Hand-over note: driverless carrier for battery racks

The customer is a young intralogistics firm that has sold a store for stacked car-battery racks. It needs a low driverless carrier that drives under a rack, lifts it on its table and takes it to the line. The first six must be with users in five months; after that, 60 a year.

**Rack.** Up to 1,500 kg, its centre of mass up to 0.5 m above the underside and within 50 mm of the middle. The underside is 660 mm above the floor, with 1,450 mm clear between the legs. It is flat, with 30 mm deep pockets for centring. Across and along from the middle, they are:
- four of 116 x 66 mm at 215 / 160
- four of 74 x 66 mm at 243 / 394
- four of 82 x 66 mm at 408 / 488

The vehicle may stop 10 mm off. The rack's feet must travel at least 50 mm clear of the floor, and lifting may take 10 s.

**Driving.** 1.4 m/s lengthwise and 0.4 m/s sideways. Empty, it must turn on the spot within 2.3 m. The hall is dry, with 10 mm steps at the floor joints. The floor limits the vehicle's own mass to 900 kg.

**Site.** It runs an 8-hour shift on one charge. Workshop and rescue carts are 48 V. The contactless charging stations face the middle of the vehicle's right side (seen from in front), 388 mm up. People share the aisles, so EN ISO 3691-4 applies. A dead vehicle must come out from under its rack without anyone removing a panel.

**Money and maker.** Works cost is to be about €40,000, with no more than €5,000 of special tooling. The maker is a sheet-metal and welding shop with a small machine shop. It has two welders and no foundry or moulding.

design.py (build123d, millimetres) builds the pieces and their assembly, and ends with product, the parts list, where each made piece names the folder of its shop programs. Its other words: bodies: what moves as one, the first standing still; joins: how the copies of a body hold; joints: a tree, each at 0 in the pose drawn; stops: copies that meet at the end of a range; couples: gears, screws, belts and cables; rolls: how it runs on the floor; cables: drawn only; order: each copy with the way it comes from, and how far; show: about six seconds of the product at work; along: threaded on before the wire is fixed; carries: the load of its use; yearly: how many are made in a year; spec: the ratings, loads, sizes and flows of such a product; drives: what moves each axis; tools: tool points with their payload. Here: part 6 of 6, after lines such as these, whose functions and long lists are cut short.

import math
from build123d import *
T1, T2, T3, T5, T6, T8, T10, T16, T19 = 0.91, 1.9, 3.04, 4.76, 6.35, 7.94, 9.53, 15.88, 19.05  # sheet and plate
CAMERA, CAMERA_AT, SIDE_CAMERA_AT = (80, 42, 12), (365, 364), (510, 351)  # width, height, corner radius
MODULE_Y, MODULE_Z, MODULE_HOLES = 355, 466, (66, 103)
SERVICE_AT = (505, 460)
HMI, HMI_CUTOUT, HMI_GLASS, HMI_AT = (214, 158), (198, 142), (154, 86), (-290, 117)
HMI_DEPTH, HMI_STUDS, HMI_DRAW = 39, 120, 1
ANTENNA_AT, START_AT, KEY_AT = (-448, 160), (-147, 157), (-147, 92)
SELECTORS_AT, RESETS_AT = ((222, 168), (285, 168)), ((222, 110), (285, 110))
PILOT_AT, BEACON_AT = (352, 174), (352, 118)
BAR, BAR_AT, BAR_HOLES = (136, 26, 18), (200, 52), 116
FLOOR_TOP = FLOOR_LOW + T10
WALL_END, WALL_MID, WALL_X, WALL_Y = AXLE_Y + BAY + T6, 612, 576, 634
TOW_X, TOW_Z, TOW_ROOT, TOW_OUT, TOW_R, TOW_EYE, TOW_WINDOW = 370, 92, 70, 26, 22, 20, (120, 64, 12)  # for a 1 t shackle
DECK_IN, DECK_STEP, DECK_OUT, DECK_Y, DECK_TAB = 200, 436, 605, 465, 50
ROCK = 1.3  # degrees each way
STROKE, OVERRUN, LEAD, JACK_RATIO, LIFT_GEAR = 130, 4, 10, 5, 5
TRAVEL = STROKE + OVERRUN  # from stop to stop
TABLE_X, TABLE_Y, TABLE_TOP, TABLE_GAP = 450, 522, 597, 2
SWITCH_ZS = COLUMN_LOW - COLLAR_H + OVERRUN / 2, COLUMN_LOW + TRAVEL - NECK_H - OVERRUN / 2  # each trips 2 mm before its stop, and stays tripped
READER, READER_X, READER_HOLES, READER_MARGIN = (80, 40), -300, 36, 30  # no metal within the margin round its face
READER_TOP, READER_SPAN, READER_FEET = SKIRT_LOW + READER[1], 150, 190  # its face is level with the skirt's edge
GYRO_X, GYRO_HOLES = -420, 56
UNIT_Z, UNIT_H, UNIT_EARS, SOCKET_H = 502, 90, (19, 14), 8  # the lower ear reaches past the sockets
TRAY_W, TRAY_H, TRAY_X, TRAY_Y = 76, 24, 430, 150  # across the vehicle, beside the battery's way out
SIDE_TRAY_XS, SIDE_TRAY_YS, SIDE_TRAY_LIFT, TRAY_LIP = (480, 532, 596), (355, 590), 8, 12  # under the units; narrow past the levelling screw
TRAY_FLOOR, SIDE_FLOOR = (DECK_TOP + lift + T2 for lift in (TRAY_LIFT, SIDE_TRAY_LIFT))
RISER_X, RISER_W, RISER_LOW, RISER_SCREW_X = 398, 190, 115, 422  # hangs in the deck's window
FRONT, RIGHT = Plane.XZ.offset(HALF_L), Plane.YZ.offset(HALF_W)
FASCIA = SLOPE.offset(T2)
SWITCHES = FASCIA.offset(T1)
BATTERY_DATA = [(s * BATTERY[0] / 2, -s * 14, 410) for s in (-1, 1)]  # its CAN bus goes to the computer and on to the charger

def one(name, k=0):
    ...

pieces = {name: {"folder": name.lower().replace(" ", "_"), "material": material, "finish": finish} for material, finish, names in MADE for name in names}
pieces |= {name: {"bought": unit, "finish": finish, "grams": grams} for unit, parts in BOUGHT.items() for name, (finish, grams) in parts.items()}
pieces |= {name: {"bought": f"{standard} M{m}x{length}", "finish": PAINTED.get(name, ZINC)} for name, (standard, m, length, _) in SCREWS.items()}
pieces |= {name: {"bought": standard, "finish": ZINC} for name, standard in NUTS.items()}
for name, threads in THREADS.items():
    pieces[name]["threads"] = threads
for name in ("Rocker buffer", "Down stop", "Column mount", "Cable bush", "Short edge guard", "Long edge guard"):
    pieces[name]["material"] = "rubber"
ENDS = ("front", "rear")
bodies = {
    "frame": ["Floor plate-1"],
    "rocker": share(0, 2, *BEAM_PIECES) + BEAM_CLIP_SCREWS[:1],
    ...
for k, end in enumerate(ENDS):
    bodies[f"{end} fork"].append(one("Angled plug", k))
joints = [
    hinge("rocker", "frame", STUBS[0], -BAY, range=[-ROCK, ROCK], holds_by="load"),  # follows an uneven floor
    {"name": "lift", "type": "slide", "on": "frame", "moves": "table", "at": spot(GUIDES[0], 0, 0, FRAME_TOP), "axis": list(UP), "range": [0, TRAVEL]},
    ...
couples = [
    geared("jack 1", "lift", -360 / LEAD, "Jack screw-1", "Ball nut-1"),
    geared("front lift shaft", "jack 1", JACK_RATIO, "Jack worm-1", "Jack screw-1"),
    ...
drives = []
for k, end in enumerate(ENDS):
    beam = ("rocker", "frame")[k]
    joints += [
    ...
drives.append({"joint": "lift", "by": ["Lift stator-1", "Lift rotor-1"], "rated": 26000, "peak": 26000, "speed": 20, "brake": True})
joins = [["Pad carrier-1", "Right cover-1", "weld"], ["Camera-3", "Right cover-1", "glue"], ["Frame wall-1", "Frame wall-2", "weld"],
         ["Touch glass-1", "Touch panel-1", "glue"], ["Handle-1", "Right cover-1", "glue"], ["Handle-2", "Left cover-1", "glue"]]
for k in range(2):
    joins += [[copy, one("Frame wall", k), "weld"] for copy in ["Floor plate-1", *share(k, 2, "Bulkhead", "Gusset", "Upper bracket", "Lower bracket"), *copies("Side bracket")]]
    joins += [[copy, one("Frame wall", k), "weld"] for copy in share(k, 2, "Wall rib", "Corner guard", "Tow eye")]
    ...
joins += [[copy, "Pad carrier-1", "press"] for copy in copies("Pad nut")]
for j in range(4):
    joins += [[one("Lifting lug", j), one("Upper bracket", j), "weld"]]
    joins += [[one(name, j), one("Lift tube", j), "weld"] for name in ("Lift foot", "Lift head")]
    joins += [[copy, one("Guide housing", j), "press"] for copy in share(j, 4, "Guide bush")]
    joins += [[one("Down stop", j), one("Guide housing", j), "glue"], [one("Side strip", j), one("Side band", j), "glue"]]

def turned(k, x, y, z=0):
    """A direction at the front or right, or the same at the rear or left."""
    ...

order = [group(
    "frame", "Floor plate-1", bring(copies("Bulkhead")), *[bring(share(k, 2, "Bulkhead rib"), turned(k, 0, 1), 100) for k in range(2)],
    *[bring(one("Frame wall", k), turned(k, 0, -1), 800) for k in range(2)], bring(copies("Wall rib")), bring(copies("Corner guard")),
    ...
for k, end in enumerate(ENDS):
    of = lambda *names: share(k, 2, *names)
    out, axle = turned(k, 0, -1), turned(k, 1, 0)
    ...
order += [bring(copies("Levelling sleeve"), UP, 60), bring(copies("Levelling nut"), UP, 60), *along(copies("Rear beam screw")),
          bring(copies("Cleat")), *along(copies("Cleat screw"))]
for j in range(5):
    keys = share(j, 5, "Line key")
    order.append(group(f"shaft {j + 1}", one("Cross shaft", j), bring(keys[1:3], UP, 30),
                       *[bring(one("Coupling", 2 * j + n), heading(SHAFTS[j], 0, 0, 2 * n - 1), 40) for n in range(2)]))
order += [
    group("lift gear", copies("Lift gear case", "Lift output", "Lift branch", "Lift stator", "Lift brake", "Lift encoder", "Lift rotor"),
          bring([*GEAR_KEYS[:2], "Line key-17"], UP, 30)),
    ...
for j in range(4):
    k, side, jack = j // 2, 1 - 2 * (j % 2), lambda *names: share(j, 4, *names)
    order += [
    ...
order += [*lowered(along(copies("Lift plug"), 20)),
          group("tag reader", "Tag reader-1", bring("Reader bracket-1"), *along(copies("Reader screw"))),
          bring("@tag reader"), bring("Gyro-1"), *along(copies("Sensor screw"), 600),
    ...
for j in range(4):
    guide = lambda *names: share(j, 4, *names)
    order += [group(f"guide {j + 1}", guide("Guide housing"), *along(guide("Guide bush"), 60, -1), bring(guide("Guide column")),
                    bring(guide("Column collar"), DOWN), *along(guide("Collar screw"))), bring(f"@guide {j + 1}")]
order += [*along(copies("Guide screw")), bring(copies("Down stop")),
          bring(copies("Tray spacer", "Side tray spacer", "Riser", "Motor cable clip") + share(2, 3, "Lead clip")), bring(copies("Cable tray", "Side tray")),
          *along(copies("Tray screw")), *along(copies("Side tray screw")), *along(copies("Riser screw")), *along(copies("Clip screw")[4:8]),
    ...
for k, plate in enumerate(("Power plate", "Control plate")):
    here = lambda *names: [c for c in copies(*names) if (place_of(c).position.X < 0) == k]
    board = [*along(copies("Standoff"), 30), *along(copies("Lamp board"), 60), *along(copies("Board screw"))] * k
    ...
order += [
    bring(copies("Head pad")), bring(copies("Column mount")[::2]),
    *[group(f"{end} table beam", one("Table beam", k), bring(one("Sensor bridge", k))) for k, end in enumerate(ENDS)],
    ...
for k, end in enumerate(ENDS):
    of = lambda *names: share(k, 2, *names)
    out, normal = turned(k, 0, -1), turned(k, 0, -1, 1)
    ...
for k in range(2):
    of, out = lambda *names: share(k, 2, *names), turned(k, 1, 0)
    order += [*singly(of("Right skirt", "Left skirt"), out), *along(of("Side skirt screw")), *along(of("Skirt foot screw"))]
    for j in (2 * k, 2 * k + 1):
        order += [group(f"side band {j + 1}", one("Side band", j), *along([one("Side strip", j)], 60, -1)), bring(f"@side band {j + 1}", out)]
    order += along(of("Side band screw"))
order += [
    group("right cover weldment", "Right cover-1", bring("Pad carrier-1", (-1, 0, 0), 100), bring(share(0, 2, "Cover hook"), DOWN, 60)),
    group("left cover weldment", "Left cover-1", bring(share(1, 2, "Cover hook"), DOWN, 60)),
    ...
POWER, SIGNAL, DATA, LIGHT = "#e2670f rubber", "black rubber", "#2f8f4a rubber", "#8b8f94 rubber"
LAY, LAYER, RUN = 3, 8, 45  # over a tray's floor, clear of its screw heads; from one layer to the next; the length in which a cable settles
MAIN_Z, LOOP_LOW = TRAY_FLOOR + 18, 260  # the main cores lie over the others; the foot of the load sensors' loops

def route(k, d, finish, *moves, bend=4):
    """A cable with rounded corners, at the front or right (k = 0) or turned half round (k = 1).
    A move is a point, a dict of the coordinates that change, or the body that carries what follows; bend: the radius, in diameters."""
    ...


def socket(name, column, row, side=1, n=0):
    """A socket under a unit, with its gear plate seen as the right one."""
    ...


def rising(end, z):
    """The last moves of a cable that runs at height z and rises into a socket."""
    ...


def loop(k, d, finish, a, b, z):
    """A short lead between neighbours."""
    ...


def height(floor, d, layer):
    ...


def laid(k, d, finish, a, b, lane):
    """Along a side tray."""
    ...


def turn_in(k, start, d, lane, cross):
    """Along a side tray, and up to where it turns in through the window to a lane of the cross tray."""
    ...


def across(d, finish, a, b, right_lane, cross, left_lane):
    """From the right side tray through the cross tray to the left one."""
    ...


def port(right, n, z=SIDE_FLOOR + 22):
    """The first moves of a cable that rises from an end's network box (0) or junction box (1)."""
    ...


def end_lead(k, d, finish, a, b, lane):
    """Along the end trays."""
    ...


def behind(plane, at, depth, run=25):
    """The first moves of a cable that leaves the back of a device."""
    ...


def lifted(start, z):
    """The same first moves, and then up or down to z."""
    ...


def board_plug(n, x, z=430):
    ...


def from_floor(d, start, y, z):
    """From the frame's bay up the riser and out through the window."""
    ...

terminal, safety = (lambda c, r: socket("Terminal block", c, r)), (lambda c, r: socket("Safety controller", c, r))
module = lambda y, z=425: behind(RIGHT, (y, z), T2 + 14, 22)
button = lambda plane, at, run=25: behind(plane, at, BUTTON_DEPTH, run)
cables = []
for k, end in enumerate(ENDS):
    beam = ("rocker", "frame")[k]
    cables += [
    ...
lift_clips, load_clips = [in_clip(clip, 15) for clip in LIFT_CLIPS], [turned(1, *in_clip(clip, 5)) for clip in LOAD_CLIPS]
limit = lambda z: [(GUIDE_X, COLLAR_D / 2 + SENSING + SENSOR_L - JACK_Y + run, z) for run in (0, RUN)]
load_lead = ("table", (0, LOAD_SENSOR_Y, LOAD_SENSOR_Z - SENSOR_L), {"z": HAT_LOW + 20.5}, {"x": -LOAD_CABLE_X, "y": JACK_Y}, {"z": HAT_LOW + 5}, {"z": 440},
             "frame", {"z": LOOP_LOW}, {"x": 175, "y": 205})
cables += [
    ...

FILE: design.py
    loop(1, 5, DATA, socket("Computer", 1, 3), safety(1, 3), 412),
    route(1, 4, SIGNAL, *from_floor(4, limit(SWITCH_ZS[0]), -90, 388), *rising(safety(2, 1), 428)),
    route(1, 4, SIGNAL, *from_floor(4, limit(SWITCH_ZS[1]), -72, 388), *rising(safety(2, 2), 428)),
    # load sensors: the front one's lead is clipped to the left deck, the rear one's joins the cross tray
    laid(1, 5, SIGNAL, (*load_lead, {"z": load_clips[0][2]}, {"y": load_clips[0][1]}, {"x": load_clips[1][0] + 20}, {"x": 440, "z": 392},
                        (SIDE_TRAY_XS[0], load_clips[1][1], 400)), safety(1, 0), (544, 1)),
    route(0, 5, SIGNAL, *load_lead, {"z": MAIN_Z + 11}, {"y": TRAY_Y}, {"x": 0}, (-100, 140, height(TRAY_FLOOR, 5, 1)),
          *turn_in(1, safety(2, 0), 5, (456, 0), (140, 1))[::-1]),
    # data
    loop(1, 5, DATA, safety(0, 2), socket("Network switch", 0, 3), 416),
    loop(1, 5, DATA, socket("Computer", 0, 0), socket("Network switch", 1, 0), 432),
    loop(1, 5, DATA, socket("Radio", 0, 0), socket("Network switch", 0, 0), 432),
    laid(1, 5, DATA, board_plug(1, 520), socket("Computer", 0, 3), (586, 0)),
    laid(1, 5, DATA, module(MODULE_Y), socket("Computer", 0, 2), (578, 0)),
    route(1, 5, DATA, *from_floor(5, [(-READER_X, 0, READER_TOP + T3 + SOCKET_H + z) for z in (0, RUN)], 0, 388)[:-1], *rising(socket("Computer", 1, 0), 428)),
    route(1, 5, DATA, *from_floor(5, [(-GYRO_X, 0, FLOOR_TOP + 24 + SOCKET_H + z) for z in (0, 18)], -24, 388), *rising(socket("Computer", 1, 1), 428)),
    route(1, 5, DATA, (SOCKET_H - BATTERY_DATA[0][0], -BATTERY_DATA[0][1], BATTERY_DATA[0][2]), {"x": DECK_IN}, {"x": RISER_X, "z": 412}, {"x": 500, "y": -22},
          *rising(socket("Computer", 1, 2), 428)),
    across(5, DATA, lifted(behind(RIGHT, SIDE_CAMERA_AT, T2 + 20, 22), 395), socket("Network switch", 1, 1), (506, 0), (146, 0), (586, 0)),
    laid(1, 5, DATA, button(RIGHT, SERVICE_AT), socket("Network switch", 1, 3), (528, 0)),
    # the control panel
    end_lead(0, 7, DATA, behind(FASCIA, (HMI_AT[0] - 40, HMI_AT[1]), HMI_DEPTH, 50), port(0, 6), (702, 1)),
    laid(1, 5, SIGNAL, [turned(1, *p) for p in button(FASCIA, ANTENNA_AT)], socket("Radio", 0, 2), (522, 0)),
    end_lead(0, 4, SIGNAL, button(SWITCHES, START_AT), port(1, 9), (712, 2)),
    end_lead(0, 4, SIGNAL, button(SWITCHES, RESETS_AT[0], 55), port(1, 14), (710, 0)),
    end_lead(0, 4, SIGNAL, button(SWITCHES, SELECTORS_AT[0], 65), port(1, 13), (692, 2)),
    end_lead(0, 4, SIGNAL, button(SWITCHES, RESETS_AT[1], 55), port(1, 4), (690, 0)),
    end_lead(0, 4, SIGNAL, button(SWITCHES, SELECTORS_AT[1], 65), port(1, 5), (730, 0)),
    end_lead(0, 4, SIGNAL, button(SWITCHES, BEACON_AT, 45), port(1, 6), (692, 1)),
    end_lead(0, 4, SIGNAL, button(SWITCHES, PILOT_AT, 65), port(1, 7), (714, 1)),
    end_lead(0, 4, LIGHT, behind(FASCIA, BAR_AT, 0, 70), port(1, 12), (696, 2)),
]

steered = lambda angle: {f"{end} {joint}": angle for end in ENDS for joint in ("steer", "castor")}
product = {
    "name": "Underride carrier with lift table",
    "yearly": 60,
    "pieces": pieces,
    "bodies": bodies,
    "joins": joins,
    "joints": joints,
    "couples": couples,
    "drives": drives,
    "stops": [{"joint": "lift", "at": 0, "between": ["Table beam-1", "Down stop-1"]},
              {"joint": "lift", "at": TRAVEL, "between": ["Ball nut-1", "Screw stop-1"]},
              {"joint": "rocker", "at": -ROCK, "between": ["Axle beam-1", "Rocker buffer-1"]},
              {"joint": "rocker", "at": ROCK, "between": ["Axle beam-1", "Rocker buffer-2"]}],
    "rolls": {"along": [0, -1, 0], "wheels": [[f"{end} {wheel}", one(tread, k)] for k, end in enumerate(ENDS)
                                              for wheel, tread in (("wheel", "Wheel tyre"), ("castor wheel", "Castor tyre"))]},
    "tools": [{"on": "Table plate-1", "at": [0, 0, TABLE_TOP], "payload_kg": 1500}],
    "carries": [{"on": ["Table plate-1"], "newtons": 14715}],
    "cables": cables,
    "order": order,
    "show": [{"move": {"roll": 700}, "seconds": 1.5}, {"move": {"lift": STROKE}, "seconds": 1.5}, {"move": steered(90), "seconds": 1},
             {"move": steered(0), "seconds": 0.8}, {"move": {"roll": 0}, "seconds": 1.5}, {"move": {"lift": 0}, "seconds": 1.2}],
    # a shift: under way 60 % of the time, half of that loaded (960 W, empty 350), with 150 W of controls and 20 of lifting, is 560 W; 80 % of 5.76 kWh last 8.2 h
    "spec": {"grams": 800000, "size": [1587, 1297, 626], "volts": 48, "watts": 3800, "run_hours": 8,
             "loads": [{"on": "Tow eye-3", "newtons": 3000, "way": [0, 1, 0], "at": [-TOW_X, WALL_END + TOW_OUT, TOW_Z]}]},
}
